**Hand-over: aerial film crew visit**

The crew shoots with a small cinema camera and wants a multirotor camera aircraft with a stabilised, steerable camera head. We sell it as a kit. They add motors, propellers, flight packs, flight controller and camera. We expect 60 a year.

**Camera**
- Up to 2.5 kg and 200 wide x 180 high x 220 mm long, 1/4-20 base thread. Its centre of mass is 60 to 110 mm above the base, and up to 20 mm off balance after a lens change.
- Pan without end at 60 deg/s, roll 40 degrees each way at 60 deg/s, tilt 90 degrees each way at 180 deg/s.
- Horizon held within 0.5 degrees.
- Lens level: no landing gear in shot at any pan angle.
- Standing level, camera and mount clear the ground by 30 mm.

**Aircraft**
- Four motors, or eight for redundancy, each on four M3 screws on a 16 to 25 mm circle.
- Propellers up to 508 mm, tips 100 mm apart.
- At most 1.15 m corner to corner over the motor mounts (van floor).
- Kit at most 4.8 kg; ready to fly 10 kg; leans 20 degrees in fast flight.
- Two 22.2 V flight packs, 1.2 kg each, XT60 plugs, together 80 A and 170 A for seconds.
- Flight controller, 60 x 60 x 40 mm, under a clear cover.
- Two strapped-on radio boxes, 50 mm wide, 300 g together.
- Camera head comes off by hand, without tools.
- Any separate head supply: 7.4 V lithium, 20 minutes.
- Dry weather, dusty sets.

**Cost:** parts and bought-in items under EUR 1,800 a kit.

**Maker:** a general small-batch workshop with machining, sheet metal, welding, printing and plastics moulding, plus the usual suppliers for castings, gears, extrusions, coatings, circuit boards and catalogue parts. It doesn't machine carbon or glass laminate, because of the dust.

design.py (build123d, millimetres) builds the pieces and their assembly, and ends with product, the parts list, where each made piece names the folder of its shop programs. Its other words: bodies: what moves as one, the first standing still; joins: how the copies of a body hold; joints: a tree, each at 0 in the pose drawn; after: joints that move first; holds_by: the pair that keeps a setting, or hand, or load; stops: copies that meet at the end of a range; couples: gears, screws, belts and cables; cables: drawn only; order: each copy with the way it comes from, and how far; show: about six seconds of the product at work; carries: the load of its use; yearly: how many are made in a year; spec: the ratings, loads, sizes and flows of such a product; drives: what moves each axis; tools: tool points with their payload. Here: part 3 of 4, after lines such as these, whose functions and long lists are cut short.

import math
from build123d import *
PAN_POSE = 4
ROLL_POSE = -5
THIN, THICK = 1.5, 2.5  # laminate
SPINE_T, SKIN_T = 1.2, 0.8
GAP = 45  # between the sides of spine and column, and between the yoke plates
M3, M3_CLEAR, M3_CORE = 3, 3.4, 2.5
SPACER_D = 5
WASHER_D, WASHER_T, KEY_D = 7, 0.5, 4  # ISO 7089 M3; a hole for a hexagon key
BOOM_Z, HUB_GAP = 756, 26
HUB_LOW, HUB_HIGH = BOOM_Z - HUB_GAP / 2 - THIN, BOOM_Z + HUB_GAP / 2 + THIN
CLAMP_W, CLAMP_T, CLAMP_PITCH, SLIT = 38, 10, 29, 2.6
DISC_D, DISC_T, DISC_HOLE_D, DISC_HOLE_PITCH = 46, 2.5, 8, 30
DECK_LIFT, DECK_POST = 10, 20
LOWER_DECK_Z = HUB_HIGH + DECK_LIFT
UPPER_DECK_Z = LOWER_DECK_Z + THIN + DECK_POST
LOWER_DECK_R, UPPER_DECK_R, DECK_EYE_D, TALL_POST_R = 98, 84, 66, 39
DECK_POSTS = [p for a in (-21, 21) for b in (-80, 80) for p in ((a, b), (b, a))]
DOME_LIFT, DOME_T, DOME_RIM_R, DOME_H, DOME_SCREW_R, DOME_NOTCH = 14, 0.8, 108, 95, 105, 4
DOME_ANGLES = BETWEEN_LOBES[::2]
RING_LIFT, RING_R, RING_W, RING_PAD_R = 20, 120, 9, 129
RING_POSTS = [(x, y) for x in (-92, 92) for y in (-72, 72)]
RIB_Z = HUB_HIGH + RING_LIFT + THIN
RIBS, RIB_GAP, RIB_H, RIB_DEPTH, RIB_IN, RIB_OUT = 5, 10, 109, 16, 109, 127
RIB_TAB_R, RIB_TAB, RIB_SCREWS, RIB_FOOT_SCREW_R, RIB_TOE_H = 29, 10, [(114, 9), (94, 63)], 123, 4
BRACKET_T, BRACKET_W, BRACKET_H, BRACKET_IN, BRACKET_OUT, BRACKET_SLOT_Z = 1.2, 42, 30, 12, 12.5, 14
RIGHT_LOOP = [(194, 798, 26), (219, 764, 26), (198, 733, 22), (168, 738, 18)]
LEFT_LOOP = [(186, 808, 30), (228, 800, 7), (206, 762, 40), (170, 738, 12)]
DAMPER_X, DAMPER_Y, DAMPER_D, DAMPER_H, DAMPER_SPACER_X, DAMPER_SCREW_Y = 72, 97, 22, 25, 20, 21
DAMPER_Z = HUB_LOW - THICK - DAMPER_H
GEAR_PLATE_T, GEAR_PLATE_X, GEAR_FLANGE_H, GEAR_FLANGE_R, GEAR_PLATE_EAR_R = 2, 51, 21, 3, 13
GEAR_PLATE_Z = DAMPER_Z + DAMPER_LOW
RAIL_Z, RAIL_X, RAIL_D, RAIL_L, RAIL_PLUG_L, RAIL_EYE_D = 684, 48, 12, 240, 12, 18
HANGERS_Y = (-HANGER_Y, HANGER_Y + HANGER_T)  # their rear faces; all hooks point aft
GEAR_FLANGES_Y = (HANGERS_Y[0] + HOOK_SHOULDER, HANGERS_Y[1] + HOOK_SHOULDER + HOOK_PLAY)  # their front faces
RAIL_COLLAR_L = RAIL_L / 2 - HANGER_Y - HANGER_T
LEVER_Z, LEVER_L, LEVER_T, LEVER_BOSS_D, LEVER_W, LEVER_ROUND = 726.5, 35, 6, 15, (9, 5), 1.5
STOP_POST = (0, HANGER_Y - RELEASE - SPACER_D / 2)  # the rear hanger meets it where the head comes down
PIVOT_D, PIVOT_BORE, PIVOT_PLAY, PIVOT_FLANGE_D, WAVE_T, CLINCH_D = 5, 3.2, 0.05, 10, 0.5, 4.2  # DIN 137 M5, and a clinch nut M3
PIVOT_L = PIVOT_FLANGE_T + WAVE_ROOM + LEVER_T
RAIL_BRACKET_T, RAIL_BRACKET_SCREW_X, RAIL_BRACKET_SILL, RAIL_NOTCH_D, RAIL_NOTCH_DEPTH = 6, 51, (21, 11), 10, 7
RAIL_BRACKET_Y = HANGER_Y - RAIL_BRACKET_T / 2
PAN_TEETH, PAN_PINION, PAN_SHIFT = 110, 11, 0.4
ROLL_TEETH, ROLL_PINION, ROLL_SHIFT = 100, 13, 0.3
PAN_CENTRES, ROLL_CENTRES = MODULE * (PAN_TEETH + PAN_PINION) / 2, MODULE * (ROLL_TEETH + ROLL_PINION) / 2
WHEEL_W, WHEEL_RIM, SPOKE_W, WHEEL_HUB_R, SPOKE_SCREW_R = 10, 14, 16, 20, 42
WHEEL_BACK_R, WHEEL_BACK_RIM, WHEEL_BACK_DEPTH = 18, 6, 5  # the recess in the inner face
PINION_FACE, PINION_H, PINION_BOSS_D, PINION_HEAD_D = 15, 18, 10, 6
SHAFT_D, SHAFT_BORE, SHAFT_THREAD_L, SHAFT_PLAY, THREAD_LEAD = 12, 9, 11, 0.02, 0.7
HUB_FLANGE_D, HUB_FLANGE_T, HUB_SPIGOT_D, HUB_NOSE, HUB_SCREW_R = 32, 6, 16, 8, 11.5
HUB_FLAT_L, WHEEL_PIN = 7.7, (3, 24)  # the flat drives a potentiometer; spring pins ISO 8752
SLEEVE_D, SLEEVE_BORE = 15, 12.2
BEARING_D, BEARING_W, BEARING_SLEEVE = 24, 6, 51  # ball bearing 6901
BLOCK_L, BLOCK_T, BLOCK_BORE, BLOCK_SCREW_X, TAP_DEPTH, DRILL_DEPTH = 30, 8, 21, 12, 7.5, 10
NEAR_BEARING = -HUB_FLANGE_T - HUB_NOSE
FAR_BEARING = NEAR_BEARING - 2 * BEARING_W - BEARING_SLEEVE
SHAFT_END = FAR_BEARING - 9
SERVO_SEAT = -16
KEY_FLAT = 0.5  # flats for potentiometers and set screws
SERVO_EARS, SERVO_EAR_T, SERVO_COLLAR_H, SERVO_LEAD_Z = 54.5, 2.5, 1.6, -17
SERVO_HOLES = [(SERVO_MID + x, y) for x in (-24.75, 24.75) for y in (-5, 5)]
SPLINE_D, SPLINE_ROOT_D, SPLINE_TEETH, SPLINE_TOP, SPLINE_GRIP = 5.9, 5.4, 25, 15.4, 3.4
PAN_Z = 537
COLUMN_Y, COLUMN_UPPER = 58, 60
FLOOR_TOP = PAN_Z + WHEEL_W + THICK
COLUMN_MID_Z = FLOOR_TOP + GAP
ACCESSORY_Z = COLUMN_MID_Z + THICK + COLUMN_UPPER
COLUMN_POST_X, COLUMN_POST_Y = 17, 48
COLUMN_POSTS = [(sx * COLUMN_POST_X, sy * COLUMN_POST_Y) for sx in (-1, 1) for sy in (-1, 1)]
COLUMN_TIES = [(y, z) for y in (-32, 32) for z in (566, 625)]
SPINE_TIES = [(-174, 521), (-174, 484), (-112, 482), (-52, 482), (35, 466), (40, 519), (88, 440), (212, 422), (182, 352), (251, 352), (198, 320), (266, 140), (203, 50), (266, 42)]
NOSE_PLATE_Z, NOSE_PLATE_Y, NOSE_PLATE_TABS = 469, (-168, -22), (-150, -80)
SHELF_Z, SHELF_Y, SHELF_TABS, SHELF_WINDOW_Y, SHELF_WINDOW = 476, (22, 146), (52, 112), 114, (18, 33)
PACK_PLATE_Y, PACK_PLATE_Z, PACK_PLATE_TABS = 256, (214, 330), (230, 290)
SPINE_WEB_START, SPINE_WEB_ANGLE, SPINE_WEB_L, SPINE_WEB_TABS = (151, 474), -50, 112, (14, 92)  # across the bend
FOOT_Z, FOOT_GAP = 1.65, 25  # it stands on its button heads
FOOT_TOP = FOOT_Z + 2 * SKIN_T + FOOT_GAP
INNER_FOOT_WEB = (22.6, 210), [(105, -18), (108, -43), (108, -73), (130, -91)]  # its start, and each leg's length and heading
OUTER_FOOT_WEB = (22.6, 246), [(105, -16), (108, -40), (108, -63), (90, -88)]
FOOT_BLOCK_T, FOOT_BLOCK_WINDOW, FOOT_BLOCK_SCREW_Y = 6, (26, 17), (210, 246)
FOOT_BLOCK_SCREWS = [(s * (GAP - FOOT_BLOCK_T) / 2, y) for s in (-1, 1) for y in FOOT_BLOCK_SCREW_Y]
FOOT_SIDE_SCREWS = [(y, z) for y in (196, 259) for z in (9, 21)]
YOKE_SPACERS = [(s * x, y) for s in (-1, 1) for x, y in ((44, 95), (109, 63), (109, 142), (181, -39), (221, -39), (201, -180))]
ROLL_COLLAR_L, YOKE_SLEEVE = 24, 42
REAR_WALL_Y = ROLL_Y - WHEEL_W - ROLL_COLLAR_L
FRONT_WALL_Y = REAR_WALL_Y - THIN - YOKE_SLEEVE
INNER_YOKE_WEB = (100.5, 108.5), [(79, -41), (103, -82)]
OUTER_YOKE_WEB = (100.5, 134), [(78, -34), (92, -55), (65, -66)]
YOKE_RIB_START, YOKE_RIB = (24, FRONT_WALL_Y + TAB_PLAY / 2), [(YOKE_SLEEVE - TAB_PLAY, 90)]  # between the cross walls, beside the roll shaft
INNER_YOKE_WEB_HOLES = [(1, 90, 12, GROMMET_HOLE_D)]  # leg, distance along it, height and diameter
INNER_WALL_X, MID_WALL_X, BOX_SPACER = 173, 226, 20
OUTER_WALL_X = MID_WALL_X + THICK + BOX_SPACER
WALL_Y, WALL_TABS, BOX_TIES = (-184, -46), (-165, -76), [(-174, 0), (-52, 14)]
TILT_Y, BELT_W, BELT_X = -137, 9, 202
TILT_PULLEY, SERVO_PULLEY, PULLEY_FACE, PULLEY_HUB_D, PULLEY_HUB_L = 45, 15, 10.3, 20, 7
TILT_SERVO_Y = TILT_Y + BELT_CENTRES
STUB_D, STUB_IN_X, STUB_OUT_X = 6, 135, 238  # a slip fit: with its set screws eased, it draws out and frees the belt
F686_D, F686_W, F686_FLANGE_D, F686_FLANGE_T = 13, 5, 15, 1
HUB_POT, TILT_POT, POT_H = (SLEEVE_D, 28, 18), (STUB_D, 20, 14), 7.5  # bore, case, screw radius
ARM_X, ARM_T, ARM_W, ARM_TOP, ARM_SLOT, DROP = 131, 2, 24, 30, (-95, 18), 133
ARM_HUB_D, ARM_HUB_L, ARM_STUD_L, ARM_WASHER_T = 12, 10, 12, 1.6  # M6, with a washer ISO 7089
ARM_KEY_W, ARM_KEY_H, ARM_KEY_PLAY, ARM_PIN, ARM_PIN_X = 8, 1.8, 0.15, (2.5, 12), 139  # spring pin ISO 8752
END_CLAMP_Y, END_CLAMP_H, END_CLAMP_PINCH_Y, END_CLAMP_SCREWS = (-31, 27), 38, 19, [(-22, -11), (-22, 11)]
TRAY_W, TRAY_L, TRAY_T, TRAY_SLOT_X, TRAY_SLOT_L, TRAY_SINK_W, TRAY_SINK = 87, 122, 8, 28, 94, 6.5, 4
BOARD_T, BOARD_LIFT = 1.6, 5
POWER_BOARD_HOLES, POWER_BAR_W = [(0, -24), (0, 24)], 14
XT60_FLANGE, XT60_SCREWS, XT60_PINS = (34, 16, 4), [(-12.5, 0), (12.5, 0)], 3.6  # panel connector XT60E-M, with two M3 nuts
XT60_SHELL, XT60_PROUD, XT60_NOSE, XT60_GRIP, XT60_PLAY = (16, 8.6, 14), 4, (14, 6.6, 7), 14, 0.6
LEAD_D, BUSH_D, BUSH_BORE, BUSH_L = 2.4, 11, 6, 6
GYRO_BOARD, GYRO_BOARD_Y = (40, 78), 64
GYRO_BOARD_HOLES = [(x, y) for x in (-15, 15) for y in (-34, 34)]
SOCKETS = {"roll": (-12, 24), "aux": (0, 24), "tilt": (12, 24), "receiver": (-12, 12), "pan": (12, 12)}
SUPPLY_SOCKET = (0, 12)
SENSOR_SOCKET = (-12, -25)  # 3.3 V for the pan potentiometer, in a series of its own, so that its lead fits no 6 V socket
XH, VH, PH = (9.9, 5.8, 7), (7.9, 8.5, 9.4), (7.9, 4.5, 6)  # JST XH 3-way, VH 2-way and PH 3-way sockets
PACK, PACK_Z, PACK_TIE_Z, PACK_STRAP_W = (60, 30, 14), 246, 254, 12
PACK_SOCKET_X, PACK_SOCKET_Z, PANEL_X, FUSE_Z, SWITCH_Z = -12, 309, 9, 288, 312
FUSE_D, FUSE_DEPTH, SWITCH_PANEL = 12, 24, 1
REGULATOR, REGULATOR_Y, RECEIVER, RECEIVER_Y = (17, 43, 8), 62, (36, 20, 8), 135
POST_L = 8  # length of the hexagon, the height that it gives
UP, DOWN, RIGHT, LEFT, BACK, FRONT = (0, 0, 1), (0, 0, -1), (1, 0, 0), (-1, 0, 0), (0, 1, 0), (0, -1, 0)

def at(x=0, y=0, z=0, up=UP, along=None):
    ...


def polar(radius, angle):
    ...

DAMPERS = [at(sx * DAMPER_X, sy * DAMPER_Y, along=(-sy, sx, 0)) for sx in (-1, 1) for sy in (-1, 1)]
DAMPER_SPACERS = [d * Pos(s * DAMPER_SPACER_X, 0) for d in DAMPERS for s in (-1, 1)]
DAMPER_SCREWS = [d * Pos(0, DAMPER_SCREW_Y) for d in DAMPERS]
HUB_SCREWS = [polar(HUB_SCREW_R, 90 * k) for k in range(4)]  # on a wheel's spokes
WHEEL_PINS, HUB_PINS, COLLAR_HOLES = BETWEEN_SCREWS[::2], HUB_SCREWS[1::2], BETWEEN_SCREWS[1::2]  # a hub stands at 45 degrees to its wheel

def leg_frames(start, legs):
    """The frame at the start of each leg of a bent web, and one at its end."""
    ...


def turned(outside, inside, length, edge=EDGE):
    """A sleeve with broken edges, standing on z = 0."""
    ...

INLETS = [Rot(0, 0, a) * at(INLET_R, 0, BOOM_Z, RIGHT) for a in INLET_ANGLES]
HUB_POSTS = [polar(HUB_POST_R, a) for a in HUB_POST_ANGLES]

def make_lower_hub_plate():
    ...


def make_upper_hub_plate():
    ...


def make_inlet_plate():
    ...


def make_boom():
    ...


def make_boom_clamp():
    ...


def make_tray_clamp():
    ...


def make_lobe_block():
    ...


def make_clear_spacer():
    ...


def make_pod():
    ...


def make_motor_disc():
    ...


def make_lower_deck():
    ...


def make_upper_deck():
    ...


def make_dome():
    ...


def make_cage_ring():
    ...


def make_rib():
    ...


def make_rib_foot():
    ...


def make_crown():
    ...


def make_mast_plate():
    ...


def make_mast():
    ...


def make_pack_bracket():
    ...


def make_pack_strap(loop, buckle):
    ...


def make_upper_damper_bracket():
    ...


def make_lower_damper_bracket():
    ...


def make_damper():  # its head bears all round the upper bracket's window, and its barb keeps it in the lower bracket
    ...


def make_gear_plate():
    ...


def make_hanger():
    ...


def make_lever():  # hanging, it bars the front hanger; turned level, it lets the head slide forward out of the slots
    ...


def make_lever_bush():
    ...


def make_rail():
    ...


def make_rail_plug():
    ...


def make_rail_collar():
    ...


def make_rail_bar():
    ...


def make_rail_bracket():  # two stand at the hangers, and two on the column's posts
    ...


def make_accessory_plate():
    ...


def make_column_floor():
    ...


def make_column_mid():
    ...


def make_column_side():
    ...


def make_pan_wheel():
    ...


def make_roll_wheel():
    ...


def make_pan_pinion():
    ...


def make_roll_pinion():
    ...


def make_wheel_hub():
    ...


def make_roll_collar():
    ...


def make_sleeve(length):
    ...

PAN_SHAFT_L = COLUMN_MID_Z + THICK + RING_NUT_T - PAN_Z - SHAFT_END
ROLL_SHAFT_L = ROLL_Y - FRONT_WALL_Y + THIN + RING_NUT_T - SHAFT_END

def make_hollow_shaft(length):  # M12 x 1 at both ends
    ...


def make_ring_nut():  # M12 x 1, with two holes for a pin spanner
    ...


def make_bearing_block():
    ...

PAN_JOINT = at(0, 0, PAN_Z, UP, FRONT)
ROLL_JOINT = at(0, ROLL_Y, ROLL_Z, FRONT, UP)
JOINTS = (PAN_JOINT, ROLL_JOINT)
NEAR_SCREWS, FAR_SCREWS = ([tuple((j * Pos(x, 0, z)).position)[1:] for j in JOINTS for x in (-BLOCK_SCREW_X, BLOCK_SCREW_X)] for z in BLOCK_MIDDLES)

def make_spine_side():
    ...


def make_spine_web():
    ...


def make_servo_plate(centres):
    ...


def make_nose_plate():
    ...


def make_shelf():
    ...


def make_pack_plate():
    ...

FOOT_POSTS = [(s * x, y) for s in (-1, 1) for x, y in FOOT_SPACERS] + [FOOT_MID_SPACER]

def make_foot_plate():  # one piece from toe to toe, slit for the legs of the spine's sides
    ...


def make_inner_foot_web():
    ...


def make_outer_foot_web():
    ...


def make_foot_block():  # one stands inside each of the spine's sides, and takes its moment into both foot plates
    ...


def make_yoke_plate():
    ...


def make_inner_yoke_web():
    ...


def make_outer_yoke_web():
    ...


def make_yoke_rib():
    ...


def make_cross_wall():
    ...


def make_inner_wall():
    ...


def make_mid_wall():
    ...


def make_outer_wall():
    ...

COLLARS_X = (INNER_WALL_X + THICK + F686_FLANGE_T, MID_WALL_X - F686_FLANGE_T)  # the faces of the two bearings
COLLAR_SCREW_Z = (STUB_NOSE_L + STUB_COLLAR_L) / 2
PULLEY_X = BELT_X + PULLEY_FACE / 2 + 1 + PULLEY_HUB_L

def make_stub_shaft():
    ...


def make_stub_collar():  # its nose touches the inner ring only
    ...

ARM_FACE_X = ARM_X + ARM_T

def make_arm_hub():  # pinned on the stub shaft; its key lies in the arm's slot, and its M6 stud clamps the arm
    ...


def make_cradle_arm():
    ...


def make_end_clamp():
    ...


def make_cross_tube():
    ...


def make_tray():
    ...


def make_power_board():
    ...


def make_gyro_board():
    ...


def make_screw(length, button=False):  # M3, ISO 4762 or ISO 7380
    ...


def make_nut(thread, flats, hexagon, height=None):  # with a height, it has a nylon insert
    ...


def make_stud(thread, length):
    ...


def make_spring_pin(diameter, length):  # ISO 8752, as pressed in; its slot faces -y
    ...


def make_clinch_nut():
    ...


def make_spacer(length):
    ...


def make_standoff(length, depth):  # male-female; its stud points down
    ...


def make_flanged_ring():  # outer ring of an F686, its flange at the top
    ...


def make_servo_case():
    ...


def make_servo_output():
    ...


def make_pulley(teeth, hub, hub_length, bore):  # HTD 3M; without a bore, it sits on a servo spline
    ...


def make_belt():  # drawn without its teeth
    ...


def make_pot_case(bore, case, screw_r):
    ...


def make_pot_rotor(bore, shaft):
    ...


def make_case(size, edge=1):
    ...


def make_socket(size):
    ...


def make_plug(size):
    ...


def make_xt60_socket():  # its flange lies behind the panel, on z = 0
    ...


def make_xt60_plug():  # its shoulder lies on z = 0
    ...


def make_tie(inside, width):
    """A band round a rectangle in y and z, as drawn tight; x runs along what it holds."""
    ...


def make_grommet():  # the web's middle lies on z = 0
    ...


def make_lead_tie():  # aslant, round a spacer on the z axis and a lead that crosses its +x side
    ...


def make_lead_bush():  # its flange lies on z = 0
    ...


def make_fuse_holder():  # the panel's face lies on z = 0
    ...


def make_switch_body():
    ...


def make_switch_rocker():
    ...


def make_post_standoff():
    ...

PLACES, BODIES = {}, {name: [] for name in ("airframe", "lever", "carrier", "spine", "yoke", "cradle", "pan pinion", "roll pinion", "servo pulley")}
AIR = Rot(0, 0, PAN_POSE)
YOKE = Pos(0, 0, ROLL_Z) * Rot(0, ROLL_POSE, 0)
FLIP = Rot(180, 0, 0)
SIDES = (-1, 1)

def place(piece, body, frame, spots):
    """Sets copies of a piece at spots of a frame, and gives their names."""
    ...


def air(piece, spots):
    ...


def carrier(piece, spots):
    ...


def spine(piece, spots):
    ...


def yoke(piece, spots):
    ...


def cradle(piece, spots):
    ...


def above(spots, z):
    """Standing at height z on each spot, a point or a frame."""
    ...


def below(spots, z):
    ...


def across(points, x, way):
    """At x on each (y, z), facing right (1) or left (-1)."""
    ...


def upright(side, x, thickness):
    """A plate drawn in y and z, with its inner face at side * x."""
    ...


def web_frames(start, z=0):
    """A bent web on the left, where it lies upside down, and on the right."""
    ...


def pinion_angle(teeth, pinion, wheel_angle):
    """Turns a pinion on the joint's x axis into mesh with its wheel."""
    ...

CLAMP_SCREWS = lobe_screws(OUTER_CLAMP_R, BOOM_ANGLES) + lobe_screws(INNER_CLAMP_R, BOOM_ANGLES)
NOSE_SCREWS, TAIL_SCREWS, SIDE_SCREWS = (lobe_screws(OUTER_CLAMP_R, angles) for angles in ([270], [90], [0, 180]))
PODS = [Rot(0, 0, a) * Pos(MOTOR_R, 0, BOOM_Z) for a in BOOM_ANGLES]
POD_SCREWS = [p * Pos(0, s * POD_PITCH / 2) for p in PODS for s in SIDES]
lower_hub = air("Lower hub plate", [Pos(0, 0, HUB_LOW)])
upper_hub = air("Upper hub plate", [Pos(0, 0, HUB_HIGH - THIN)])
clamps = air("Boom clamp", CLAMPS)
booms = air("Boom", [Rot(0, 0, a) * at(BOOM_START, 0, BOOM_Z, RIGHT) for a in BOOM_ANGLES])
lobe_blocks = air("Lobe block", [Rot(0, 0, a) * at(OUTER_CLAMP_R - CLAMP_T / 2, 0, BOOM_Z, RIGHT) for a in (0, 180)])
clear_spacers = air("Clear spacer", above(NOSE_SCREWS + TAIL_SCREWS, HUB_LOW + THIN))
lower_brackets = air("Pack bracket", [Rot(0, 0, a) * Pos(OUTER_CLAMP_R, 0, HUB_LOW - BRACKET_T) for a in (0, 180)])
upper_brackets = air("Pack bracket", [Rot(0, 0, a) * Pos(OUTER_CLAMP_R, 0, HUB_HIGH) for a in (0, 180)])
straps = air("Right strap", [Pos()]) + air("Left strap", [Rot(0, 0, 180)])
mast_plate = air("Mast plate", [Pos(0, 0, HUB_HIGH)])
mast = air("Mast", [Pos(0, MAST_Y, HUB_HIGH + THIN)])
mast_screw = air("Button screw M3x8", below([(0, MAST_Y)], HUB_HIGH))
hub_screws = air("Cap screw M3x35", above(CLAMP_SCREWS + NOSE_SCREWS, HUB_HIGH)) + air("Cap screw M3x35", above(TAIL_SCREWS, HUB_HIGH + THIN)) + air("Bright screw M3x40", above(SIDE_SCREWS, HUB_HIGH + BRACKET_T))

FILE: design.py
hub_nuts = air("Lock nut M3", below(CLAMP_SCREWS + NOSE_SCREWS + TAIL_SCREWS, HUB_LOW) + below(SIDE_SCREWS, HUB_LOW - BRACKET_T))
pods = air("Pod", PODS)
discs = air("Motor disc", above(PODS, HUB_GAP / 2) + below(PODS, -HUB_GAP / 2))
pod_screws = air("Cap screw M3x40", above(POD_SCREWS, HUB_GAP / 2 + DISC_T))

pod_nuts = air("Lock nut M3", below(POD_SCREWS, -HUB_GAP / 2 - DISC_T))
POWER_Z = HUB_LOW + THIN + POST_L
power_posts = air("Board post", above(POWER_BOARD_HOLES, HUB_LOW + THIN))
power_board = air("Power board", [Pos(0, 0, POWER_Z)])
power_screws = air("Button screw M3x6", above(POWER_BOARD_HOLES, POWER_Z + BOARD_T))
power_nuts = air("Lock nut M3", below(POWER_BOARD_HOLES, HUB_LOW))
inner_posts = air("Spacer 26", above(HUB_POSTS, HUB_LOW + THIN))
lower_post_screws, upper_post_screws = air("Button screw M3x6", below(HUB_POSTS, HUB_LOW)), air("Button screw M3x6", above(HUB_POSTS, HUB_HIGH))
inlet_plates, inlets = air("Inlet plate", INLETS), air("Pack inlet", INLETS)
inlet_screws = [air("Button screw M3x6", [f * s for s in above(XT60_SCREWS, THIN)]) for f in INLETS]

# Decks, dome and cage
DOME_POSTS, TALL_POSTS = [polar(DOME_SCREW_R, a) for a in DOME_ANGLES], [polar(TALL_POST_R, 90 * k) for k in range(4)]
RIB_FRAMES = [Rot(0, 0, -90 + 360 / RIBS * k) * at(0, 0, RIB_Z, FRONT) for k in range(RIBS)]
RIB_FEET = [polar(RIB_FOOT_SCREW_R, -90 + 360 / RIBS * k) for k in range(RIBS)]
CROWN_Z = RIB_Z + RIB_H
hub_posts = air("Black spacer 10", above(DECK_POSTS, HUB_HIGH)) + air("Spacer 14", above(DOME_POSTS, HUB_HIGH)) + air("Spacer 20", above(RING_POSTS, HUB_HIGH))
hub_post_screws = air("Button screw M3x6", below(DECK_POSTS, HUB_HIGH - THIN)) + air("Button screw M3x8", below(DOME_POSTS + RING_POSTS, HUB_HIGH - THIN))
lower_deck = air("Lower deck", [Pos(0, 0, LOWER_DECK_Z)])
deck_posts = air("Standoff", above(DECK_POSTS, LOWER_DECK_Z + THIN))
upper_deck = air("Upper deck", [Pos(0, 0, UPPER_DECK_Z)])
deck_screws = air("Button screw M3x8", above(DECK_POSTS, UPPER_DECK_Z + THIN))
tall_posts = air("Standoff", below(TALL_POSTS, UPPER_DECK_Z + THIN + DECK_POST))
tall_post_screws = air("Button screw M3x8", below(TALL_POSTS, UPPER_DECK_Z))
tall_post_nuts = air("Nylon nut M3", above(TALL_POSTS, UPPER_DECK_Z + THIN + DECK_POST))
dome = air("Dome", [Pos(0, 0, HUB_HIGH + DOME_LIFT)])
dome_screws = air("Button screw M3x6", above(DOME_POSTS, HUB_HIGH + DOME_LIFT + DOME_T))
cage_ring = air("Cage ring", [Pos(0, 0, RIB_Z - THIN)])
ring_screws = air("Button screw M3x8", above(RING_POSTS, RIB_Z))
far_ribs, near_ribs = air("Rib", above(RIB_FRAMES, -RIB_GAP / 2 - THIN)), air("Rib", above(RIB_FRAMES, RIB_GAP / 2))
rib_feet = air("Rib foot", above(RIB_FRAMES, -RIB_GAP / 2))
rib_sleeves = air("Rib sleeve", [f * Pos(*RIB_SCREWS[1], -RIB_GAP / 2) for f in RIB_FRAMES])
rib_screws = [air("Button screw M3x18", [f * s for s in above(RIB_SCREWS, RIB_GAP / 2 + THIN)]) for f in RIB_FRAMES]
rib_nuts = [air("Lock nut M3", [f * s for s in below(RIB_SCREWS, -RIB_GAP / 2 - THIN)]) for f in RIB_FRAMES]
rib_foot_screws = air("Cap screw M3x10", above(RIB_FEET, RIB_Z + RIB_TOE_H))
rib_foot_nuts = air("Lock nut M3", below(RIB_FEET, RIB_Z - THIN))
lower_crown, upper_crown = air("Crown", [Pos(0, 0, CROWN_Z - RIB_DEPTH - THIN)]), air("Crown", [Pos(0, 0, CROWN_Z)])
crown_sleeve = air("Crown sleeve", [Pos(0, 0, CROWN_Z - RIB_DEPTH)])
crown_screw = air("Button screw M3x30", below([(0, 0)], CROWN_Z - RIB_DEPTH - THIN))
crown_nut = air("Lock nut M3", [Pos(0, 0, CROWN_Z + THIN)])

# Vibration mount, latch and rails
ENDS = (Pos(), Rot(0, 0, 180))
BRACKET_SCREWS = [(sx * RAIL_BRACKET_SCREW_X, sy * RAIL_BRACKET_Y) for sx in SIDES for sy in SIDES]
PIVOT = at(0, GEAR_FLANGES_Y[0], LEVER_Z, FRONT)
upper_damper_brackets = air("Upper damper bracket", above(DAMPERS, HUB_LOW - THICK))
damper_screws = air("Bright button screw M3x10", below(DAMPER_SCREWS, HUB_LOW - THICK) + [s * Pos(0, 0, HUB_LOW + THIN * (abs(s.position.X) > DAMPER_X)) for s in DAMPER_SPACERS])
damper_nuts = air("Lock nut M3", above(DAMPER_SCREWS, HUB_LOW + THIN))
damper_spacers = air("Black spacer 25", below(DAMPER_SPACERS, HUB_LOW - THICK))
dampers = air("Damper", above(DAMPERS, DAMPER_Z))
gear_plate = air("Gear plate", [Pos(0, 0, GEAR_PLATE_Z)])
lower_damper_brackets = air("Lower damper bracket", above(DAMPERS, DAMPER_Z - THICK))
lower_damper_screws = air("Bright button screw M3x10", below(DAMPER_SPACERS, DAMPER_Z - THICK))
stop_post, stop_screw = air("Black spacer 25", below([STOP_POST], GEAR_PLATE_Z)), air("Button screw M3x8", above([STOP_POST], GEAR_PLATE_Z + GEAR_PLATE_T))
clinch_nut = air("Clinch nut M3", [PIVOT * Pos(0, 0, -GEAR_PLATE_T) * FLIP])
lever_bush = air("Lever bush", [PIVOT])
wave_washer = air("Wave washer M5", [PIVOT * Pos(0, 0, PIVOT_L - LEVER_T - WAVE_T)])
lever = place("Lever", "lever", AIR, [PIVOT * Pos(0, 0, PIVOT_L - LEVER_T)])
lever_washer = air("Bright washer M3", [PIVOT * Pos(0, 0, PIVOT_L)])
lever_screw = air("Bright screw M3x16", [PIVOT * Pos(0, 0, PIVOT_L + WASHER_T)])
hangers = carrier("Hanger", [Pos(0, y, RAIL_Z) for y in HANGERS_Y])
rails = carrier("Rail", [at(s * RAIL_X, RAIL_L / 2, RAIL_Z, FRONT) for s in SIDES])
rail_plugs = carrier("Rail plug", [at(s * RAIL_X, e * (RAIL_L / 2 - RAIL_PLUG_L), RAIL_Z, (0, e, 0)) for s in SIDES for e in SIDES])
rail_collars = carrier("Rail collar", [at(s * RAIL_X, e * (RAIL_L / 2 - RAIL_COLLAR_L), RAIL_Z, (0, e, 0)) for s in SIDES for e in SIDES])
rail_bars = carrier("Rail bar", [e * at(0, -RAIL_L / 2, RAIL_Z, FRONT) for e in ENDS])
bar_screws = carrier("Button screw M3x10", [at(s * RAIL_X, e * (RAIL_L / 2 + THIN), RAIL_Z, (0, e, 0)) for s in SIDES for e in SIDES])
rail_brackets = carrier("Rail bracket", [e * at(0, y + RAIL_BRACKET_T / 2, RAIL_Z, FRONT) for y in (RAIL_BRACKET_Y, COLUMN_POST_Y) for e in ENDS])
bracket_screws = carrier("Button screw M3x8", below(BRACKET_SCREWS, ACCESSORY_Z))

# Pan column
SPOKE_SCREWS = [(0, s * SPOKE_SCREW_R) for s in SIDES]
PAN_HUB = Pos(0, 0, PAN_Z) * Rot(0, 0, 45)
accessory = carrier("Accessory plate", [Pos(0, 0, ACCESSORY_Z)])
accessory_screws = carrier("Cap screw M3x20", above(COLUMN_POSTS, ACCESSORY_Z + THIN + RAIL_BRACKET_SILL[1]))
upper_posts = carrier("Spacer 60", above(COLUMN_POSTS, COLUMN_MID_Z + THICK))
column_studs = carrier("Stud M3x16", above(COLUMN_POSTS, COLUMN_MID_Z + THICK / 2 + 8))
column_mid = carrier("Column mid plate", [at(0, 0, COLUMN_MID_Z, UP, BACK)])
lower_posts = carrier("Spacer 45", above(COLUMN_POSTS, FLOOR_TOP))
column_floor = carrier("Column floor", [Pos(0, 0, FLOOR_TOP - THICK)])
floor_screws = carrier("Button screw M3x10", below(COLUMN_POSTS, FLOOR_TOP - THICK))
column_left, column_right = (carrier("Column side", [upright(s, GAP / 2, THIN)]) for s in SIDES)
column_ties = carrier("Spacer 45", across(COLUMN_TIES, GAP / 2, -1))
column_left_screws, column_right_screws = (carrier("Cap screw M3x8", across(COLUMN_TIES, s * (GAP / 2 + THIN), s)) for s in SIDES)
pan_wheel, pan_hub = carrier("Pan wheel", [Pos(0, 0, PAN_Z)]), carrier("Wheel hub", [PAN_HUB])
pan_hub_screws = carrier("Cap screw M3x18", above(HUB_SCREWS, FLOOR_TOP))
spoke_screws = carrier("Cap screw M3x14", below(SPOKE_SCREWS, PAN_Z + WHEEL_BACK_DEPTH))
spoke_nuts = carrier("Lock nut M3", above(SPOKE_SCREWS, FLOOR_TOP))
column_sleeve = carrier("Column sleeve", [Pos(0, 0, FLOOR_TOP)])
pan_shaft = carrier("Pan shaft", [Pos(0, 0, PAN_Z + SHAFT_END)])
pan_ring_nut = carrier("Ring nut", [Pos(0, 0, COLUMN_MID_Z + THICK)])

# The bearings and servos of pan (0) and roll (1)
TURNING = (("carrier", PAN_JOINT * Rot(0, 0, PAN_POSE)), ("yoke", ROLL_JOINT * Rot(0, 0, -ROLL_POSE)))
SEATS = [Pos(0, 0, NEAR_BEARING - BEARING_W), Pos(0, 0, FAR_BEARING + BEARING_W) * FLIP]
SERVOS = [j * Pos(c, 0, SERVO_SEAT) * Rot(0, 0, 180) for j, c in zip(JOINTS, (PAN_CENTRES, ROLL_CENTRES))]
ON_SPLINE = Pos(0, 0, SPLINE_TOP - SPLINE_GRIP)
blocks = [spine("Bearing block", [j * s * Pos(0, 0, BEARING_W - BLOCK_T) for s in SEATS]) for j in JOINTS]
outer_rings = [spine("Bearing outer ring", [j * s for s in SEATS]) for j in JOINTS]
inner_rings = [place("Bearing inner ring", body, j, SEATS) for body, j in TURNING]
bearing_sleeves = [place("Bearing sleeve", body, j, [Pos(0, 0, FAR_BEARING + BEARING_W)]) for body, j in TURNING]
shaft_nuts = [place("Shaft nut", body, j, below([(0, 0)], FAR_BEARING)) for body, j in TURNING]
servo_plates = [spine(name, [j * Pos(0, 0, SERVO_SEAT - THICK)]) for name, j in zip(("Pan servo plate", "Roll servo plate"), JOINTS)]
servos = [spine(name, [s]) for name, s in zip(("Pan servo case", "Servo case"), SERVOS)]
EAR_TOP, OUTER_EAR, INNER_EAR = SERVO_EAR_T + WASHER_T, SERVO_HOLES[:2], SERVO_HOLES[2:]  # the wheel covers the inner ear, so its screws go in from behind
servo_washers = [spine("Washer M3", [s * h for h in above(SERVO_HOLES, SERVO_EAR_T)]) for s in SERVOS]
servo_screws = [spine("Cap screw M3x10", [s * h for h in above(OUTER_EAR, EAR_TOP) + below(INNER_EAR, -THICK)]) for s in SERVOS]
servo_nuts = [spine("Lock nut M3", [s * h for h in below(OUTER_EAR, -THICK) + above(INNER_EAR, EAR_TOP)]) for s in SERVOS]
PINIONS = [("pan pinion", SERVOS[0] * Rot(0, 0, 180 + pinion_angle(PAN_TEETH, PAN_PINION, 90 + PAN_POSE))),
           ("roll pinion", SERVOS[1] * Rot(0, 0, 180 + pinion_angle(ROLL_TEETH, ROLL_PINION, 45 - ROLL_POSE))),
           ("servo pulley", YOKE * at(-MID_WALL_X, TILT_SERVO_Y, 0, RIGHT))]
outputs = [place(name, body, frame, [Pos()]) for name, (body, frame) in zip(("Pan servo output", "Servo output", "Servo output"), PINIONS)]
pinions = [place(name, body, frame, [ON_SPLINE]) for name, (body, frame) in zip(("Pan pinion", "Roll pinion", "Servo pulley"), PINIONS)]
pinion_screws = [place("Cap screw M3x16", body, frame, [ON_SPLINE * Pos(0, 0, PINION_FACE)]) for body, frame in PINIONS]
POT_SEAT = Pos(0, 0, NEAR_BEARING)  # on the near bearing block, round the nose of the wheel's hub
pots = [spine(f"{name} pot case", [j * POT_SEAT]) + place(f"{name} pot rotor", body, hub, [POT_SEAT])
        for name, j, (body, _), hub in zip(("Pan", "Roll"), JOINTS, TURNING, (AIR * PAN_HUB, TURNING[1][1]))]
pot_screws = [spine("Cap screw M3x8", [j * POT_SEAT * Pos(0, s * HUB_POT[2], 2) for s in SIDES]) for j in JOINTS]

# Spine, electrics and foot
GYRO_Z, GYRO_POSTS = SHELF_Z + THICK + BOARD_LIFT, [(x, GYRO_BOARD_Y + y) for x, y in GYRO_BOARD_HOLES]
GYRO_TOP = Pos(0, GYRO_BOARD_Y, GYRO_Z + BOARD_T)
PANEL_Y = PACK_PLATE_Y + THICK
PACK_SOCKET = at(PACK_SOCKET_X, PACK_PLATE_Y, PACK_SOCKET_Z, BACK, UP)
LEAD_OFF = (SPACER_D + LEAD_D) / 2 + 0.1
SPINE_LEAD_TIES = [at(16, *SPINE_TIES[9], RIGHT) * Rot(0, 0, 20), at(-10, *SPINE_TIES[8], RIGHT) * Rot(0, 0, -30)]
YOKE_LEAD_TIES = [Pos(*YOKE_SPACERS[k], -12) * Rot(0, 0, angle) for k, angle in ((0, 90), (1, 135), (4, 110))]
LOOSE_PLUG = at(-76, 186, 318, (-0.6, 0, -0.8))
left_side, right_side = (spine("Spine side", [upright(s, GAP / 2, SPINE_T)]) for s in SIDES)
spine_ties = spine("Spacer 45", across(SPINE_TIES, GAP / 2, -1))
left_screws, right_screws = (spine("Cap screw M3x6", across(SPINE_TIES + NEAR_SCREWS, s * (GAP / 2 + SPINE_T), s)) for s in SIDES)
far_screws, leg_screws = ([name for s in SIDES for name in spine("Cap screw M3x6", across(points, s * (GAP / 2 + SPINE_T), s))] for points in (FAR_SCREWS, FOOT_SIDE_SCREWS))
spine_web = spine("Spine web", [at(0, *SPINE_WEB_START, (0, *polar(1, SPINE_WEB_ANGLE + 90)), (0, *polar(1, SPINE_WEB_ANGLE)))])
nose_plate = spine("Nose plate", [at(0, 0, NOSE_PLATE_Z, UP, BACK)])
shelf = spine("Shelf", [at(0, 0, SHELF_Z, UP, BACK)])
gyro_sleeves = spine("Board sleeve", above(GYRO_POSTS, SHELF_Z + THICK))
gyro_board = spine("Gyro board", [Pos(0, GYRO_BOARD_Y, GYRO_Z)])
gyro_screws = spine("Cap screw M3x14", above(GYRO_POSTS, GYRO_Z + BOARD_T))
gyro_nuts = spine("Lock nut M3", below(GYRO_POSTS, SHELF_Z))
sockets = spine("Lead socket", [GYRO_TOP * Pos(*p) for p in SOCKETS.values()]) + spine("Supply socket", [GYRO_TOP * Pos(*SUPPLY_SOCKET)]) + spine("Sensor socket", [GYRO_TOP * Pos(*SENSOR_SOCKET)])
plugs = spine("Lead plug", [GYRO_TOP * Pos(*p) for p in SOCKETS.values()]) + spine("Supply plug", [GYRO_TOP * Pos(*SUPPLY_SOCKET)]) + spine("Sensor plug", [GYRO_TOP * Pos(*SENSOR_SOCKET)])
regulator = spine("Regulator", below([(0, REGULATOR_Y)], SHELF_Z))
receiver = spine("Receiver", [Pos(0, RECEIVER_Y, SHELF_Z + THICK)])
pack_plate = spine("Pack plate", [at(0, PACK_PLATE_Y + THICK, 0, FRONT, UP)])
pack = spine("Head pack", [at(0, PANEL_Y, PACK_Z, BACK, UP)])
pack_tie = spine("Pack tie", [at(0, PANEL_Y + (PACK[2] - THICK) / 2, PACK_TIE_Z, BACK, UP)])
pack_socket = spine("Pack inlet", [PACK_SOCKET])
socket_screws = spine("Button screw M3x8", [PACK_SOCKET * s for s in above(XT60_SCREWS, THICK)])
pack_plug = spine("Pack plug", [PACK_SOCKET * Pos(0, 0, XT60_PROUD)])
fuse = spine("Fuse holder", [at(PANEL_X, PANEL_Y, FUSE_Z, BACK)])
fuse_nut = spine("Fuse nut", [at(PANEL_X, PACK_PLATE_Y, FUSE_Z, FRONT)])
switch = [name for piece in ("Switch body", "Switch rocker") for name in spine(piece, [at(PANEL_X, PANEL_Y, SWITCH_Z, BACK)])]
lead_ties = spine("Lead tie", SPINE_LEAD_TIES) + yoke("Lead tie", YOKE_LEAD_TIES)
loose_plug = spine("Aux plug", [LOOSE_PLUG])
foot_blocks = spine("Foot block", [upright(s, GAP / 2 - FOOT_BLOCK_T, FOOT_BLOCK_T) for s in SIDES])
lower_foot, upper_foot = (spine("Foot plate", [Pos(0, 0, z)]) for z in (FOOT_Z, FOOT_TOP - SKIN_T))
foot_webs = [name for piece, (start, _) in (("Inner foot web", INNER_FOOT_WEB), ("Outer foot web", OUTER_FOOT_WEB)) for name in spine(piece, web_frames(start, (FOOT_Z + FOOT_TOP) / 2))]
foot_spacers = spine("Spacer 25", above(FOOT_POSTS, FOOT_Z + SKIN_T))
lower_foot_screws, upper_foot_screws = spine("Button screw M3x6", below(FOOT_POSTS + FOOT_BLOCK_SCREWS, FOOT_Z)), spine("Button screw M3x6", above(FOOT_POSTS + FOOT_BLOCK_SCREWS, FOOT_TOP))

# Yoke
ROLL_WHEEL = TURNING[1][1] * Rot(0, 0, 45)
GROMMET_LEG, GROMMET_ALONG, GROMMET_Z, _ = INNER_YOKE_WEB_HOLES[0]
GROMMET = web_frames(INNER_YOKE_WEB[0])[0] * leg_frames((0, 0), INNER_YOKE_WEB[1])[GROMMET_LEG] * at(GROMMET_ALONG, 0, GROMMET_Z, FRONT)
lower_yoke, upper_yoke = yoke("Yoke plate", [Pos(0, 0, -GAP / 2 - SKIN_T)]), yoke("Yoke plate", [Pos(0, 0, GAP / 2)])
yoke_spacers = yoke("Spacer 45", above(YOKE_SPACERS, -GAP / 2))
lower_yoke_screws, upper_yoke_screws = yoke("Button screw M3x6", below(YOKE_SPACERS, -GAP / 2 - SKIN_T)), yoke("Button screw M3x6", above(YOKE_SPACERS, GAP / 2 + SKIN_T))
yoke_webs = yoke("Inner yoke web", web_frames(INNER_YOKE_WEB[0])) + yoke("Outer yoke web", web_frames(OUTER_YOKE_WEB[0]))
yoke_ribs = yoke("Yoke rib", web_frames(YOKE_RIB_START))
grommet = yoke("Grommet", [GROMMET])
front_wall, rear_wall = (yoke("Cross wall", [at(0, y, 0, FRONT)]) for y in (FRONT_WALL_Y, REAR_WALL_Y))
roll_wheel, roll_hub = place("Roll wheel", "yoke", ROLL_WHEEL, [Pos()]), place("Wheel hub", "yoke", TURNING[1][1], [Pos()])
roll_collar = place("Roll collar", "yoke", ROLL_WHEEL, [Pos(0, 0, WHEEL_W)])
wheel_pins = place("Spring pin 3x24", "yoke", ROLL_WHEEL, below(WHEEL_PINS, -HUB_FLANGE_T))
roll_hub_screws = place("Cap screw M3x40", "yoke", ROLL_WHEEL, above(HUB_SCREWS, WHEEL_W + ROLL_COLLAR_L + THIN))
yoke_sleeve = yoke("Yoke sleeve", [at(0, REAR_WALL_Y - THIN, 0, FRONT)])
roll_shaft = place("Roll shaft", "yoke", ROLL_WHEEL, [Pos(0, 0, SHAFT_END)])
lead_bushes = place("Lead bush", "yoke", ROLL_WHEEL, [Pos(0, 0, SHAFT_END) * FLIP, Pos(0, 0, SHAFT_END + ROLL_SHAFT_L)])
COUPLING, COUPLING_L = YOKE * at(-199, -31, -14), 26
coupling = place("Lead coupling", "yoke", COUPLING, [Pos()])
roll_ring_nut = yoke("Ring nut", [at(0, FRONT_WALL_Y - THIN, 0, FRONT)])

# Tilt boxes, left (-1) and right (1)
AXIS = [(TILT_Y, 0)]
F686_SEATS = {s: across(AXIS, s * (INNER_WALL_X + THICK + F686_FLANGE_T - F686_W), s) + across(AXIS, s * (MID_WALL_X - F686_FLANGE_T + F686_W), -s) for s in SIDES}
inner_walls = {s: yoke("Inner wall", [upright(s, INNER_WALL_X, THICK)]) for s in SIDES}
mid_walls = {s: yoke("Mid wall", [upright(s, MID_WALL_X, THICK)]) for s in SIDES}
outer_walls = {s: yoke("Outer wall", [upright(s, OUTER_WALL_X, THIN)]) for s in SIDES}
box_spacers = {s: yoke("Box spacer", across(BOX_TIES, s * (MID_WALL_X + THICK), s)) for s in SIDES}
mid_screws = {s: yoke("Cap screw M3x10", across(BOX_TIES, s * MID_WALL_X, -s)) for s in SIDES}
outer_screws = {s: yoke("Cap screw M3x8", across(BOX_TIES, s * (OUTER_WALL_X + THIN), s)) for s in SIDES}
tilt_outer_rings = {s: yoke("Flanged outer ring", F686_SEATS[s]) for s in SIDES}
tilt_inner_rings = {s: place("Flanged inner ring", "cradle", YOKE, F686_SEATS[s]) for s in SIDES}
stub_shafts = {s: cradle("Stub shaft", across([(0, 0)], s * STUB_IN_X, s)) for s in SIDES}
COLLARS = {s: across([(0, 0)], s * COLLARS_X[0], s) + across([(0, 0)], s * COLLARS_X[1], -s) for s in SIDES}
stub_collars = {s: cradle("Stub collar", COLLARS[s]) for s in SIDES}
collar_screws = {s: cradle("Set screw M3x3", [c * at(STUB_D / 2 - KEY_FLAT + 3, 0, COLLAR_SCREW_Z, RIGHT) for c in COLLARS[s]]) for s in SIDES}
TILT_SERVO = at(-MID_WALL_X, TILT_SERVO_Y, 0, RIGHT)
TILT_POT_SEAT = at(-MID_WALL_X - THICK, TILT_Y, 0, LEFT)
PULLEY_SEAT = at(-PULLEY_X, 0, 0, RIGHT)
servos.append(yoke("Servo case", [TILT_SERVO]))
servo_washers.append(yoke("Washer M3", [TILT_SERVO * h for h in above(SERVO_HOLES, SERVO_EAR_T)]))
servo_screws.append(yoke("Cap screw M3x10", [TILT_SERVO * h for h in above(SERVO_HOLES, EAR_TOP)]))
servo_nuts.append(yoke("Lock nut M3", [TILT_SERVO * h for h in below(SERVO_HOLES, -THICK)]))
tilt_pulley = cradle("Tilt pulley", [PULLEY_SEAT])
pulley_screws = cradle("Set screw M4x6", [PULLEY_SEAT * at(STUB_D / 2 - KEY_FLAT + 6, 0, PULLEY_HUB_L / 2, RIGHT), PULLEY_SEAT * at(0, (STUB_D - SHAFT_PLAY) / 2 + 6, PULLEY_HUB_L / 2, BACK)])
belt = yoke("Belt", [at(-BELT_X, TILT_Y, 0, RIGHT)])
tilt_pot = yoke("Tilt pot case", [TILT_POT_SEAT]) + place("Tilt pot rotor", "cradle", YOKE, [TILT_POT_SEAT])
tilt_pot_screws = yoke("Cap screw M3x10", [TILT_POT_SEAT * Pos(0, s * TILT_POT[2], 2) for s in SIDES])
tilt_pot_nuts = yoke("Lock nut M3", [TILT_POT_SEAT * Pos(0, s * TILT_POT[2], -THICK) * FLIP for s in SIDES])

# Cradle
TRAY_Z = HUB_GAP / 2 - DROP
TRAY_SCREWS = [(sx * TRAY_SLOT_X, sy * CLAMP_PITCH / 2) for sx in SIDES for sy in SIDES]
ARM_SCREWS = [(y, z - DROP) for y, z in END_CLAMP_SCREWS]
TRAY_CLAMPS = [at(s * TRAY_SLOT_X - CLAMP_T / 2, 0, -DROP, RIGHT) for s in SIDES]
arms = {s: cradle("Cradle arm", [upright(s, ARM_X, ARM_T)]) for s in SIDES}
arm_hubs = {s: cradle("Arm hub", across([(0, 0)], s * ARM_FACE_X, s)) for s in SIDES}
arm_pins = {s: cradle("Spring pin 2.5x12", [at(s * ARM_PIN_X, -ARM_PIN[1] / 2, 0, FRONT)]) for s in SIDES}
hub_washers = {s: cradle("Washer M6", across([(0, 0)], s * ARM_X, -s)) for s in SIDES}
arm_lock_nuts = {s: cradle("Lock nut M6", across([(0, 0)], s * (ARM_X - ARM_WASHER_T), -s)) for s in SIDES}
end_clamps = {s: cradle("End clamp", [Pos(0, 0, -DROP) * upright(s, ARM_X - CLAMP_T, CLAMP_T)]) for s in SIDES}
arm_screws = cradle("Cap screw M3x18", [p for s in SIDES for p in across(ARM_SCREWS, s * (ARM_X + ARM_T), s)])
arm_washers = cradle("Washer M3", [p for s in SIDES for p in across(ARM_SCREWS, s * (ARM_X - CLAMP_T), -s)])
arm_screw_nuts = cradle("Lock nut M3", [p for s in SIDES for p in across(ARM_SCREWS, s * (ARM_X - CLAMP_T - WASHER_T), -s)])
PINCHES = [(s * (ARM_X - CLAMP_T / 2), END_CLAMP_PINCH_Y) for s in SIDES]
end_washers = cradle("Washer M3", above(PINCHES, END_CLAMP_H / 2 - DROP) + below(PINCHES, -END_CLAMP_H / 2 - DROP))
end_screws = cradle("Cap screw M3x45", above(PINCHES, END_CLAMP_H / 2 - DROP + WASHER_T))
end_nuts = cradle("Lock nut M3", below(PINCHES, -END_CLAMP_H / 2 - DROP - WASHER_T))
cross_tube = cradle("Cross tube", [at(0.5 - ARM_X, 0, -DROP, RIGHT)])
tray_clamps = cradle("Tray clamp", TRAY_CLAMPS)
tray = cradle("Tray", [Pos(0, 0, TRAY_Z)])
tray_screws = cradle("Bright screw M3x35", above(TRAY_SCREWS, TRAY_Z + TRAY_T - TRAY_SINK))
tray_washers = cradle("Washer M3", below(TRAY_SCREWS, TRAY_Z - HUB_GAP))
tray_nuts = cradle("Lock nut M3", below(TRAY_SCREWS, TRAY_Z - HUB_GAP - WASHER_T))

def copies(piece, shape):
    return [spot * shape for spot in PLACES[piece]]


if __name__ == "__main__":
    assembly = Compound(children=[
        *copies("Lower hub plate", make_lower_hub_plate()),  # Lower hub plate
        *copies("Upper hub plate", make_upper_hub_plate()),  # Upper hub plate
        *copies("Boom clamp", make_boom_clamp()),  # Boom clamp
        *copies("Boom", make_boom()),  # Boom
        *copies("Lobe block", make_lobe_block()),  # Lobe block
        *copies("Clear spacer", make_clear_spacer()),  # Clear spacer
        *copies("Pack bracket", make_pack_bracket()),  # Pack bracket
        *copies("Right strap", make_pack_strap(RIGHT_LOOP, False)),  # Right strap
        *copies("Left strap", make_pack_strap(LEFT_LOOP, True)),  # Left strap
        *copies("Mast plate", make_mast_plate()),  # Mast plate
        *copies("Mast", make_mast()),  # Mast
        *copies("Button screw M3x8", make_screw(8, button=True)),  # Button screw M3x8
        *copies("Cap screw M3x35", make_screw(35)),  # Cap screw M3x35
        *copies("Cap screw M3x40", make_screw(40)),  # Cap screw M3x40
        *copies("Bright screw M3x40", make_screw(40)),  # Bright screw M3x40
        *copies("Lock nut M3", make_nut(M3, 5.5, 2.4, 4)),  # Lock nut M3
        *copies("Pod", make_pod()),  # Pod
        *copies("Motor disc", make_motor_disc()),  # Motor disc
        *copies("Board sleeve", turned(6, 3.2, BOARD_LIFT, 0)),  # Board sleeve
        *copies("Board post", make_post_standoff()),  # Board post
        *copies("Spacer 26", make_spacer(HUB_GAP)),  # Spacer 26
        *copies("Inlet plate", make_inlet_plate()),  # Inlet plate
        *copies("Pack inlet", make_xt60_socket()),  # Pack inlet
        *copies("Power board", make_power_board()),  # Power board
        *copies("Cap screw M3x14", make_screw(14)),  # Cap screw M3x14
        *copies("Black spacer 10", make_spacer(DECK_LIFT)),  # Black spacer 10
        *copies("Spacer 14", make_spacer(DOME_LIFT)),  # Spacer 14
        *copies("Spacer 20", make_spacer(RING_LIFT)),  # Spacer 20
        *copies("Button screw M3x6", make_screw(6, button=True)),  # Button screw M3x6
        *copies("Lower deck", make_lower_deck()),  # Lower deck
        *copies("Standoff", make_standoff(DECK_POST, 8)),  # Standoff
        *copies("Upper deck", make_upper_deck()),  # Upper deck
        *copies("Nylon nut M3", make_nut(M3, 5.5, 2.4)),  # Nylon nut M3
        *copies("Dome", make_dome()),  # Dome
        *copies("Cage ring", make_cage_ring()),  # Cage ring
        *copies("Rib", make_rib()),  # Rib
        *copies("Rib foot", make_rib_foot()),  # Rib foot
        *copies("Rib sleeve", turned(6, 3.2, RIB_GAP, 0)),  # Rib sleeve
        *copies("Button screw M3x18", make_screw(18, button=True)),  # Button screw M3x18
        *copies("Crown", make_crown()),  # Crown
        *copies("Crown sleeve", turned(6, 3.2, RIB_DEPTH, 0)),  # Crown sleeve
        *copies("Button screw M3x30", make_screw(30, button=True)),  # Button screw M3x30
        *copies("Upper damper bracket", make_upper_damper_bracket()),  # Upper damper bracket
        *copies("Button screw M3x10", make_screw(10, button=True)),  # Button screw M3x10
        *copies("Bright button screw M3x10", make_screw(10, button=True)),  # Bright button screw M3x10
        *copies("Black spacer 25", make_spacer(DAMPER_H)),  # Black spacer 25
        *copies("Damper", make_damper()),  # Damper
        *copies("Gear plate", make_gear_plate()),  # Gear plate
        *copies("Lower damper bracket", make_lower_damper_bracket()),  # Lower damper bracket
        *copies("Hanger", make_hanger()),  # Hanger
        *copies("Lever", make_lever()),  # Lever
        *copies("Clinch nut M3", make_clinch_nut()),  # Clinch nut M3
        *copies("Lever bush", make_lever_bush()),  # Lever bush
        *copies("Wave washer M5", turned(PIVOT_FLANGE_D, 5.3, WAVE_T, 0)),  # Wave washer M5
        *copies("Bright washer M3", turned(WASHER_D, 3.2, WASHER_T, 0)),  # Bright washer M3
        *copies("Bright screw M3x16", make_screw(16)),  # Bright screw M3x16
        *copies("Rail collar", make_rail_collar()),  # Rail collar
        *copies("Rail", make_rail()),  # Rail
        *copies("Rail plug", make_rail_plug()),  # Rail plug
        *copies("Rail bar", make_rail_bar()),  # Rail bar
        *copies("Rail bracket", make_rail_bracket()),  # Rail bracket
        *copies("Cap screw M3x16", make_screw(16)),  # Cap screw M3x16
        *copies("Accessory plate", make_accessory_plate()),  # Accessory plate
        *copies("Spacer 60", make_spacer(COLUMN_UPPER)),  # Spacer 60
        *copies("Stud M3x16", make_stud(M3, 16)),  # Stud M3x16
        *copies("Column mid plate", make_column_mid()),  # Column mid plate
        *copies("Spacer 45", make_spacer(GAP)),  # Spacer 45
        *copies("Column floor", make_column_floor()),  # Column floor
        *copies("Column side", make_column_side()),  # Column side
        *copies("Cap screw M3x8", make_screw(8)),  # Cap screw M3x8
        *copies("Pan wheel", make_pan_wheel()),  # Pan wheel
        *copies("Wheel hub", make_wheel_hub()),  # Wheel hub
        *copies("Cap screw M3x20", make_screw(20)),  # Cap screw M3x20
        *copies("Column sleeve", make_sleeve(GAP)),  # Column sleeve
        *copies("Pan shaft", make_hollow_shaft(PAN_SHAFT_L)),  # Pan shaft
        *copies("Ring nut", make_ring_nut()),  # Ring nut
        *copies("Bearing block", make_bearing_block()),  # Bearing block
        *copies("Bearing outer ring", turned(BEARING_D, 16.2, BEARING_W)),  # Bearing outer ring
        *copies("Bearing inner ring", turned(15.8, SHAFT_D, BEARING_W, 0)),  # Bearing inner ring
        *copies("Bearing sleeve", make_sleeve(BEARING_SLEEVE)),  # Bearing sleeve
        *copies("Shaft nut", make_nut(SHAFT_D, 18, 6)),  # Shaft nut
        *copies("Pan servo plate", make_servo_plate(PAN_CENTRES)),  # Pan servo plate
        *copies("Roll servo plate", make_servo_plate(ROLL_CENTRES)),  # Roll servo plate
        *copies("Pan servo case", make_servo_case()),  # Pan servo case
        *copies("Servo case", make_servo_case()),  # Servo case
        *copies("Washer M3", turned(WASHER_D, 3.2, WASHER_T, 0)),  # Washer M3
        *copies("Cap screw M3x10", make_screw(10)),  # Cap screw M3x10
        *copies("Pan servo output", make_servo_output()),  # Pan servo output
        *copies("Servo output", make_servo_output()),  # Servo output
        *copies("Pan pinion", make_pan_pinion()),  # Pan pinion
        *copies("Roll pinion", make_roll_pinion()),  # Roll pinion
        *copies("Servo pulley", make_pulley(SERVO_PULLEY, 12, 6, 0)),  # Servo pulley
        *copies("Pan pot case", make_pot_case(*HUB_POT)),  # Pan pot case
        *copies("Pan pot rotor", make_pot_rotor(SLEEVE_D, SLEEVE_D)),  # Pan pot rotor
        *copies("Roll pot case", make_pot_case(*HUB_POT)),  # Roll pot case
        *copies("Roll pot rotor", make_pot_rotor(SLEEVE_D, SLEEVE_D)),  # Roll pot rotor
        *copies("Spine side", make_spine_side()),  # Spine side
        *copies("Cap screw M3x6", make_screw(6)),  # Cap screw M3x6
        *copies("Spine web", make_spine_web()),  # Spine web
        *copies("Nose plate", make_nose_plate()),  # Nose plate
        *copies("Shelf", make_shelf()),  # Shelf
        *copies("Gyro board", make_gyro_board()),  # Gyro board
        *copies("Lead socket", make_socket(XH)),  # Lead socket
        *copies("Supply socket", make_socket(VH)),  # Supply socket
        *copies("Sensor socket", make_socket(PH)),  # Sensor socket
        *copies("Lead plug", make_plug(XH)),  # Lead plug
        *copies("Supply plug", make_plug(VH)),  # Supply plug
        *copies("Sensor plug", make_plug(PH)),  # Sensor plug
        *copies("Regulator", make_case(REGULATOR)),  # Regulator
        *copies("Receiver", make_case(RECEIVER)),  # Receiver
        *copies("Pack plate", make_pack_plate()),  # Pack plate
        *copies("Head pack", make_case(PACK)),  # Head pack
        *copies("Pack tie", make_tie((PACK[1], PACK[2] + THICK), PACK_STRAP_W)),  # Pack tie
        *copies("Pack plug", make_xt60_plug()),  # Pack plug
        *copies("Fuse holder", make_fuse_holder()),  # Fuse holder
        *copies("Fuse nut", make_nut(FUSE_D, 15, 2.5)),  # Fuse nut
        *copies("Switch body", make_switch_body()),  # Switch body
        *copies("Switch rocker", make_switch_rocker()),  # Switch rocker
        *copies("Lead tie", make_lead_tie()),  # Lead tie
        *copies("Lead bush", make_lead_bush()),  # Lead bush
        *copies("Lead coupling", make_case((COUPLING_L, 8, 4), 0.5)),  # Lead coupling
        *copies("Aux plug", make_case((8, 3, 14), 0.5)),  # Aux plug
        *copies("Foot block", make_foot_block()),  # Foot block
        *copies("Foot plate", make_foot_plate()),  # Foot plate
        *copies("Inner foot web", make_inner_foot_web()),  # Inner foot web
        *copies("Outer foot web", make_outer_foot_web()),  # Outer foot web
        *copies("Spacer 25", make_spacer(FOOT_GAP)),  # Spacer 25
        *copies("Yoke plate", make_yoke_plate()),  # Yoke plate
        *copies("Inner yoke web", make_inner_yoke_web()),  # Inner yoke web
        *copies("Outer yoke web", make_outer_yoke_web()),  # Outer yoke web
        *copies("Yoke rib", make_yoke_rib()),  # Yoke rib
        *copies("Grommet", make_grommet()),  # Grommet
        *copies("Cross wall", make_cross_wall()),  # Cross wall
        *copies("Roll wheel", make_roll_wheel()),  # Roll wheel
        *copies("Roll collar", make_roll_collar()),  # Roll collar
        *copies("Spring pin 3x24", make_spring_pin(*WHEEL_PIN)),  # Spring pin 3x24
        *copies("Cap screw M3x45", make_screw(45)),  # Cap screw M3x45
        *copies("Yoke sleeve", make_sleeve(YOKE_SLEEVE)),  # Yoke sleeve
        *copies("Roll shaft", make_hollow_shaft(ROLL_SHAFT_L)),  # Roll shaft
        *copies("Inner wall", make_inner_wall()),  # Inner wall
        *copies("Mid wall", make_mid_wall()),  # Mid wall
        *copies("Outer wall", make_outer_wall()),  # Outer wall
        *copies("Box spacer", turned(8, M3, BOX_SPACER)),  # Box spacer
        *copies("Flanged outer ring", make_flanged_ring()),  # Flanged outer ring
        *copies("Flanged inner ring", turned(8.2, STUB_D, F686_W, 0)),  # Flanged inner ring
        *copies("Stub shaft", make_stub_shaft()),  # Stub shaft
        *copies("Stub collar", make_stub_collar()),  # Stub collar
        *copies("Set screw M3x3", make_stud(M3, 3)),  # Set screw M3x3
        *copies("Tilt pulley", make_pulley(TILT_PULLEY, PULLEY_HUB_D, PULLEY_HUB_L, STUB_D)),  # Tilt pulley
        *copies("Set screw M4x6", make_stud(4, 6)),  # Set screw M4x6
        *copies("Belt", make_belt()),  # Belt
        *copies("Tilt pot case", make_pot_case(*TILT_POT)),  # Tilt pot case
        *copies("Tilt pot rotor", make_pot_rotor(STUB_D, STUB_D - SHAFT_PLAY)),  # Tilt pot rotor
        *copies("Cradle arm", make_cradle_arm()),  # Cradle arm
        *copies("Arm hub", make_arm_hub()),  # Arm hub
        *copies("Spring pin 2.5x12", make_spring_pin(*ARM_PIN)),  # Spring pin 2.5x12
        *copies("Washer M6", turned(12, 6.4, ARM_WASHER_T, 0)),  # Washer M6
        *copies("Lock nut M6", make_nut(6, 10, 5.2, 7)),  # Lock nut M6
        *copies("Cap screw M3x18", make_screw(18)),  # Cap screw M3x18
        *copies("End clamp", make_end_clamp()),  # End clamp
        *copies("Cross tube", make_cross_tube()),  # Cross tube
        *copies("Tray clamp", make_tray_clamp()),  # Tray clamp
        *copies("Tray", make_tray()),  # Tray
        *copies("Bright screw M3x35", make_screw(35)),  # Bright screw M3x35
    ])


# ---- The product

CARBON, YELLOW, BLACK, BLACK_ALU = "#17181a plastic", "#c49a1c plastic", "black plastic", "#1a1b1e anodised aluminium"
LAMINATE = "phenolic laminate"
ACETAL, ALU, SHEET_ALU, HARD_ALU = "acetal (POM)", "aluminium 6061-T6", "aluminium 5052-H32", "aluminium 7075-T6"
SHAFT_STEEL, STAINLESS = "alloy steel 42CrMo4", "stainless steel 420"

MADE = [
    (LAMINATE, CARBON, ["Lower hub plate", "Upper hub plate", "Inlet plate", "Lower deck", "Upper deck", "Rib", "Crown", "Mast plate", "Rail bar", "Accessory plate",
                        "Column floor", "Column mid plate", "Column side", "Pan servo plate", "Roll servo plate", "Nose plate", "Shelf", "Spine web", "Pack plate",
                        "Cross wall", "Inner wall", "Mid wall", "Outer wall", "Tray"]),
    (LAMINATE, YELLOW, ["Cage ring", "Upper damper bracket", "Lower damper bracket"]),
    (ACETAL, BLACK, ["Boom clamp", "Tray clamp", "Lobe block", "Rib foot", "End clamp", "Mast", "Rail collar"]),
    (ACETAL, "white plastic", ["Pan wheel", "Roll wheel"]),
    ("PA12", BLACK, ["Pod"]),
    ("acrylic", "clear", ["Clear spacer"]),
    ("PC", "clear", ["Dome"]),
    ("silicone", "#f2d20c rubber", ["Damper"]),
    (ALU, "aluminium", ["Motor disc", "Rail plug", "Rail bracket", "Wheel hub", "Ring nut", "Bearing sleeve", "Yoke sleeve", "Stub collar", "Cradle arm"]),
    (ALU, BLACK_ALU, ["Bearing block", "Column sleeve", "Roll collar", "Spine side", "Foot plate", "Foot block", "Yoke plate"]),
    (ALU, "#c01424 anodised aluminium", ["Lever"]),
    (SHEET_ALU, "aluminium", ["Pack bracket"]),
    (SHEET_ALU, BLACK_ALU, ["Gear plate", "Hanger", "Inner foot web", "Outer foot web", "Inner yoke web", "Outer yoke web", "Yoke rib"]),
    (SHAFT_STEEL, "nickel", ["Pan shaft", "Roll shaft"]),
    (STAINLESS, "stainless steel", ["Stub shaft", "Lever bush"]),
    (HARD_ALU, "aluminium", ["Arm hub"]),
    ("steel C45", "blackened steel", ["Pan pinion", "Roll pinion"]),
    ("FR4", "green", ["Power board", "Gyro board"]),
]
SERVO = "digital gimbal servo, standard case, metal gears, endless, outside potentiometer, 6 V 3 A, 1.2 N m, 0.08 s"
PAN_SERVO = "digital continuous-rotation servo, standard case, metal gears, speed set by the pulse, with neutral trimmer, 6 V 3 A, 1.2 N m, 0.08 s"
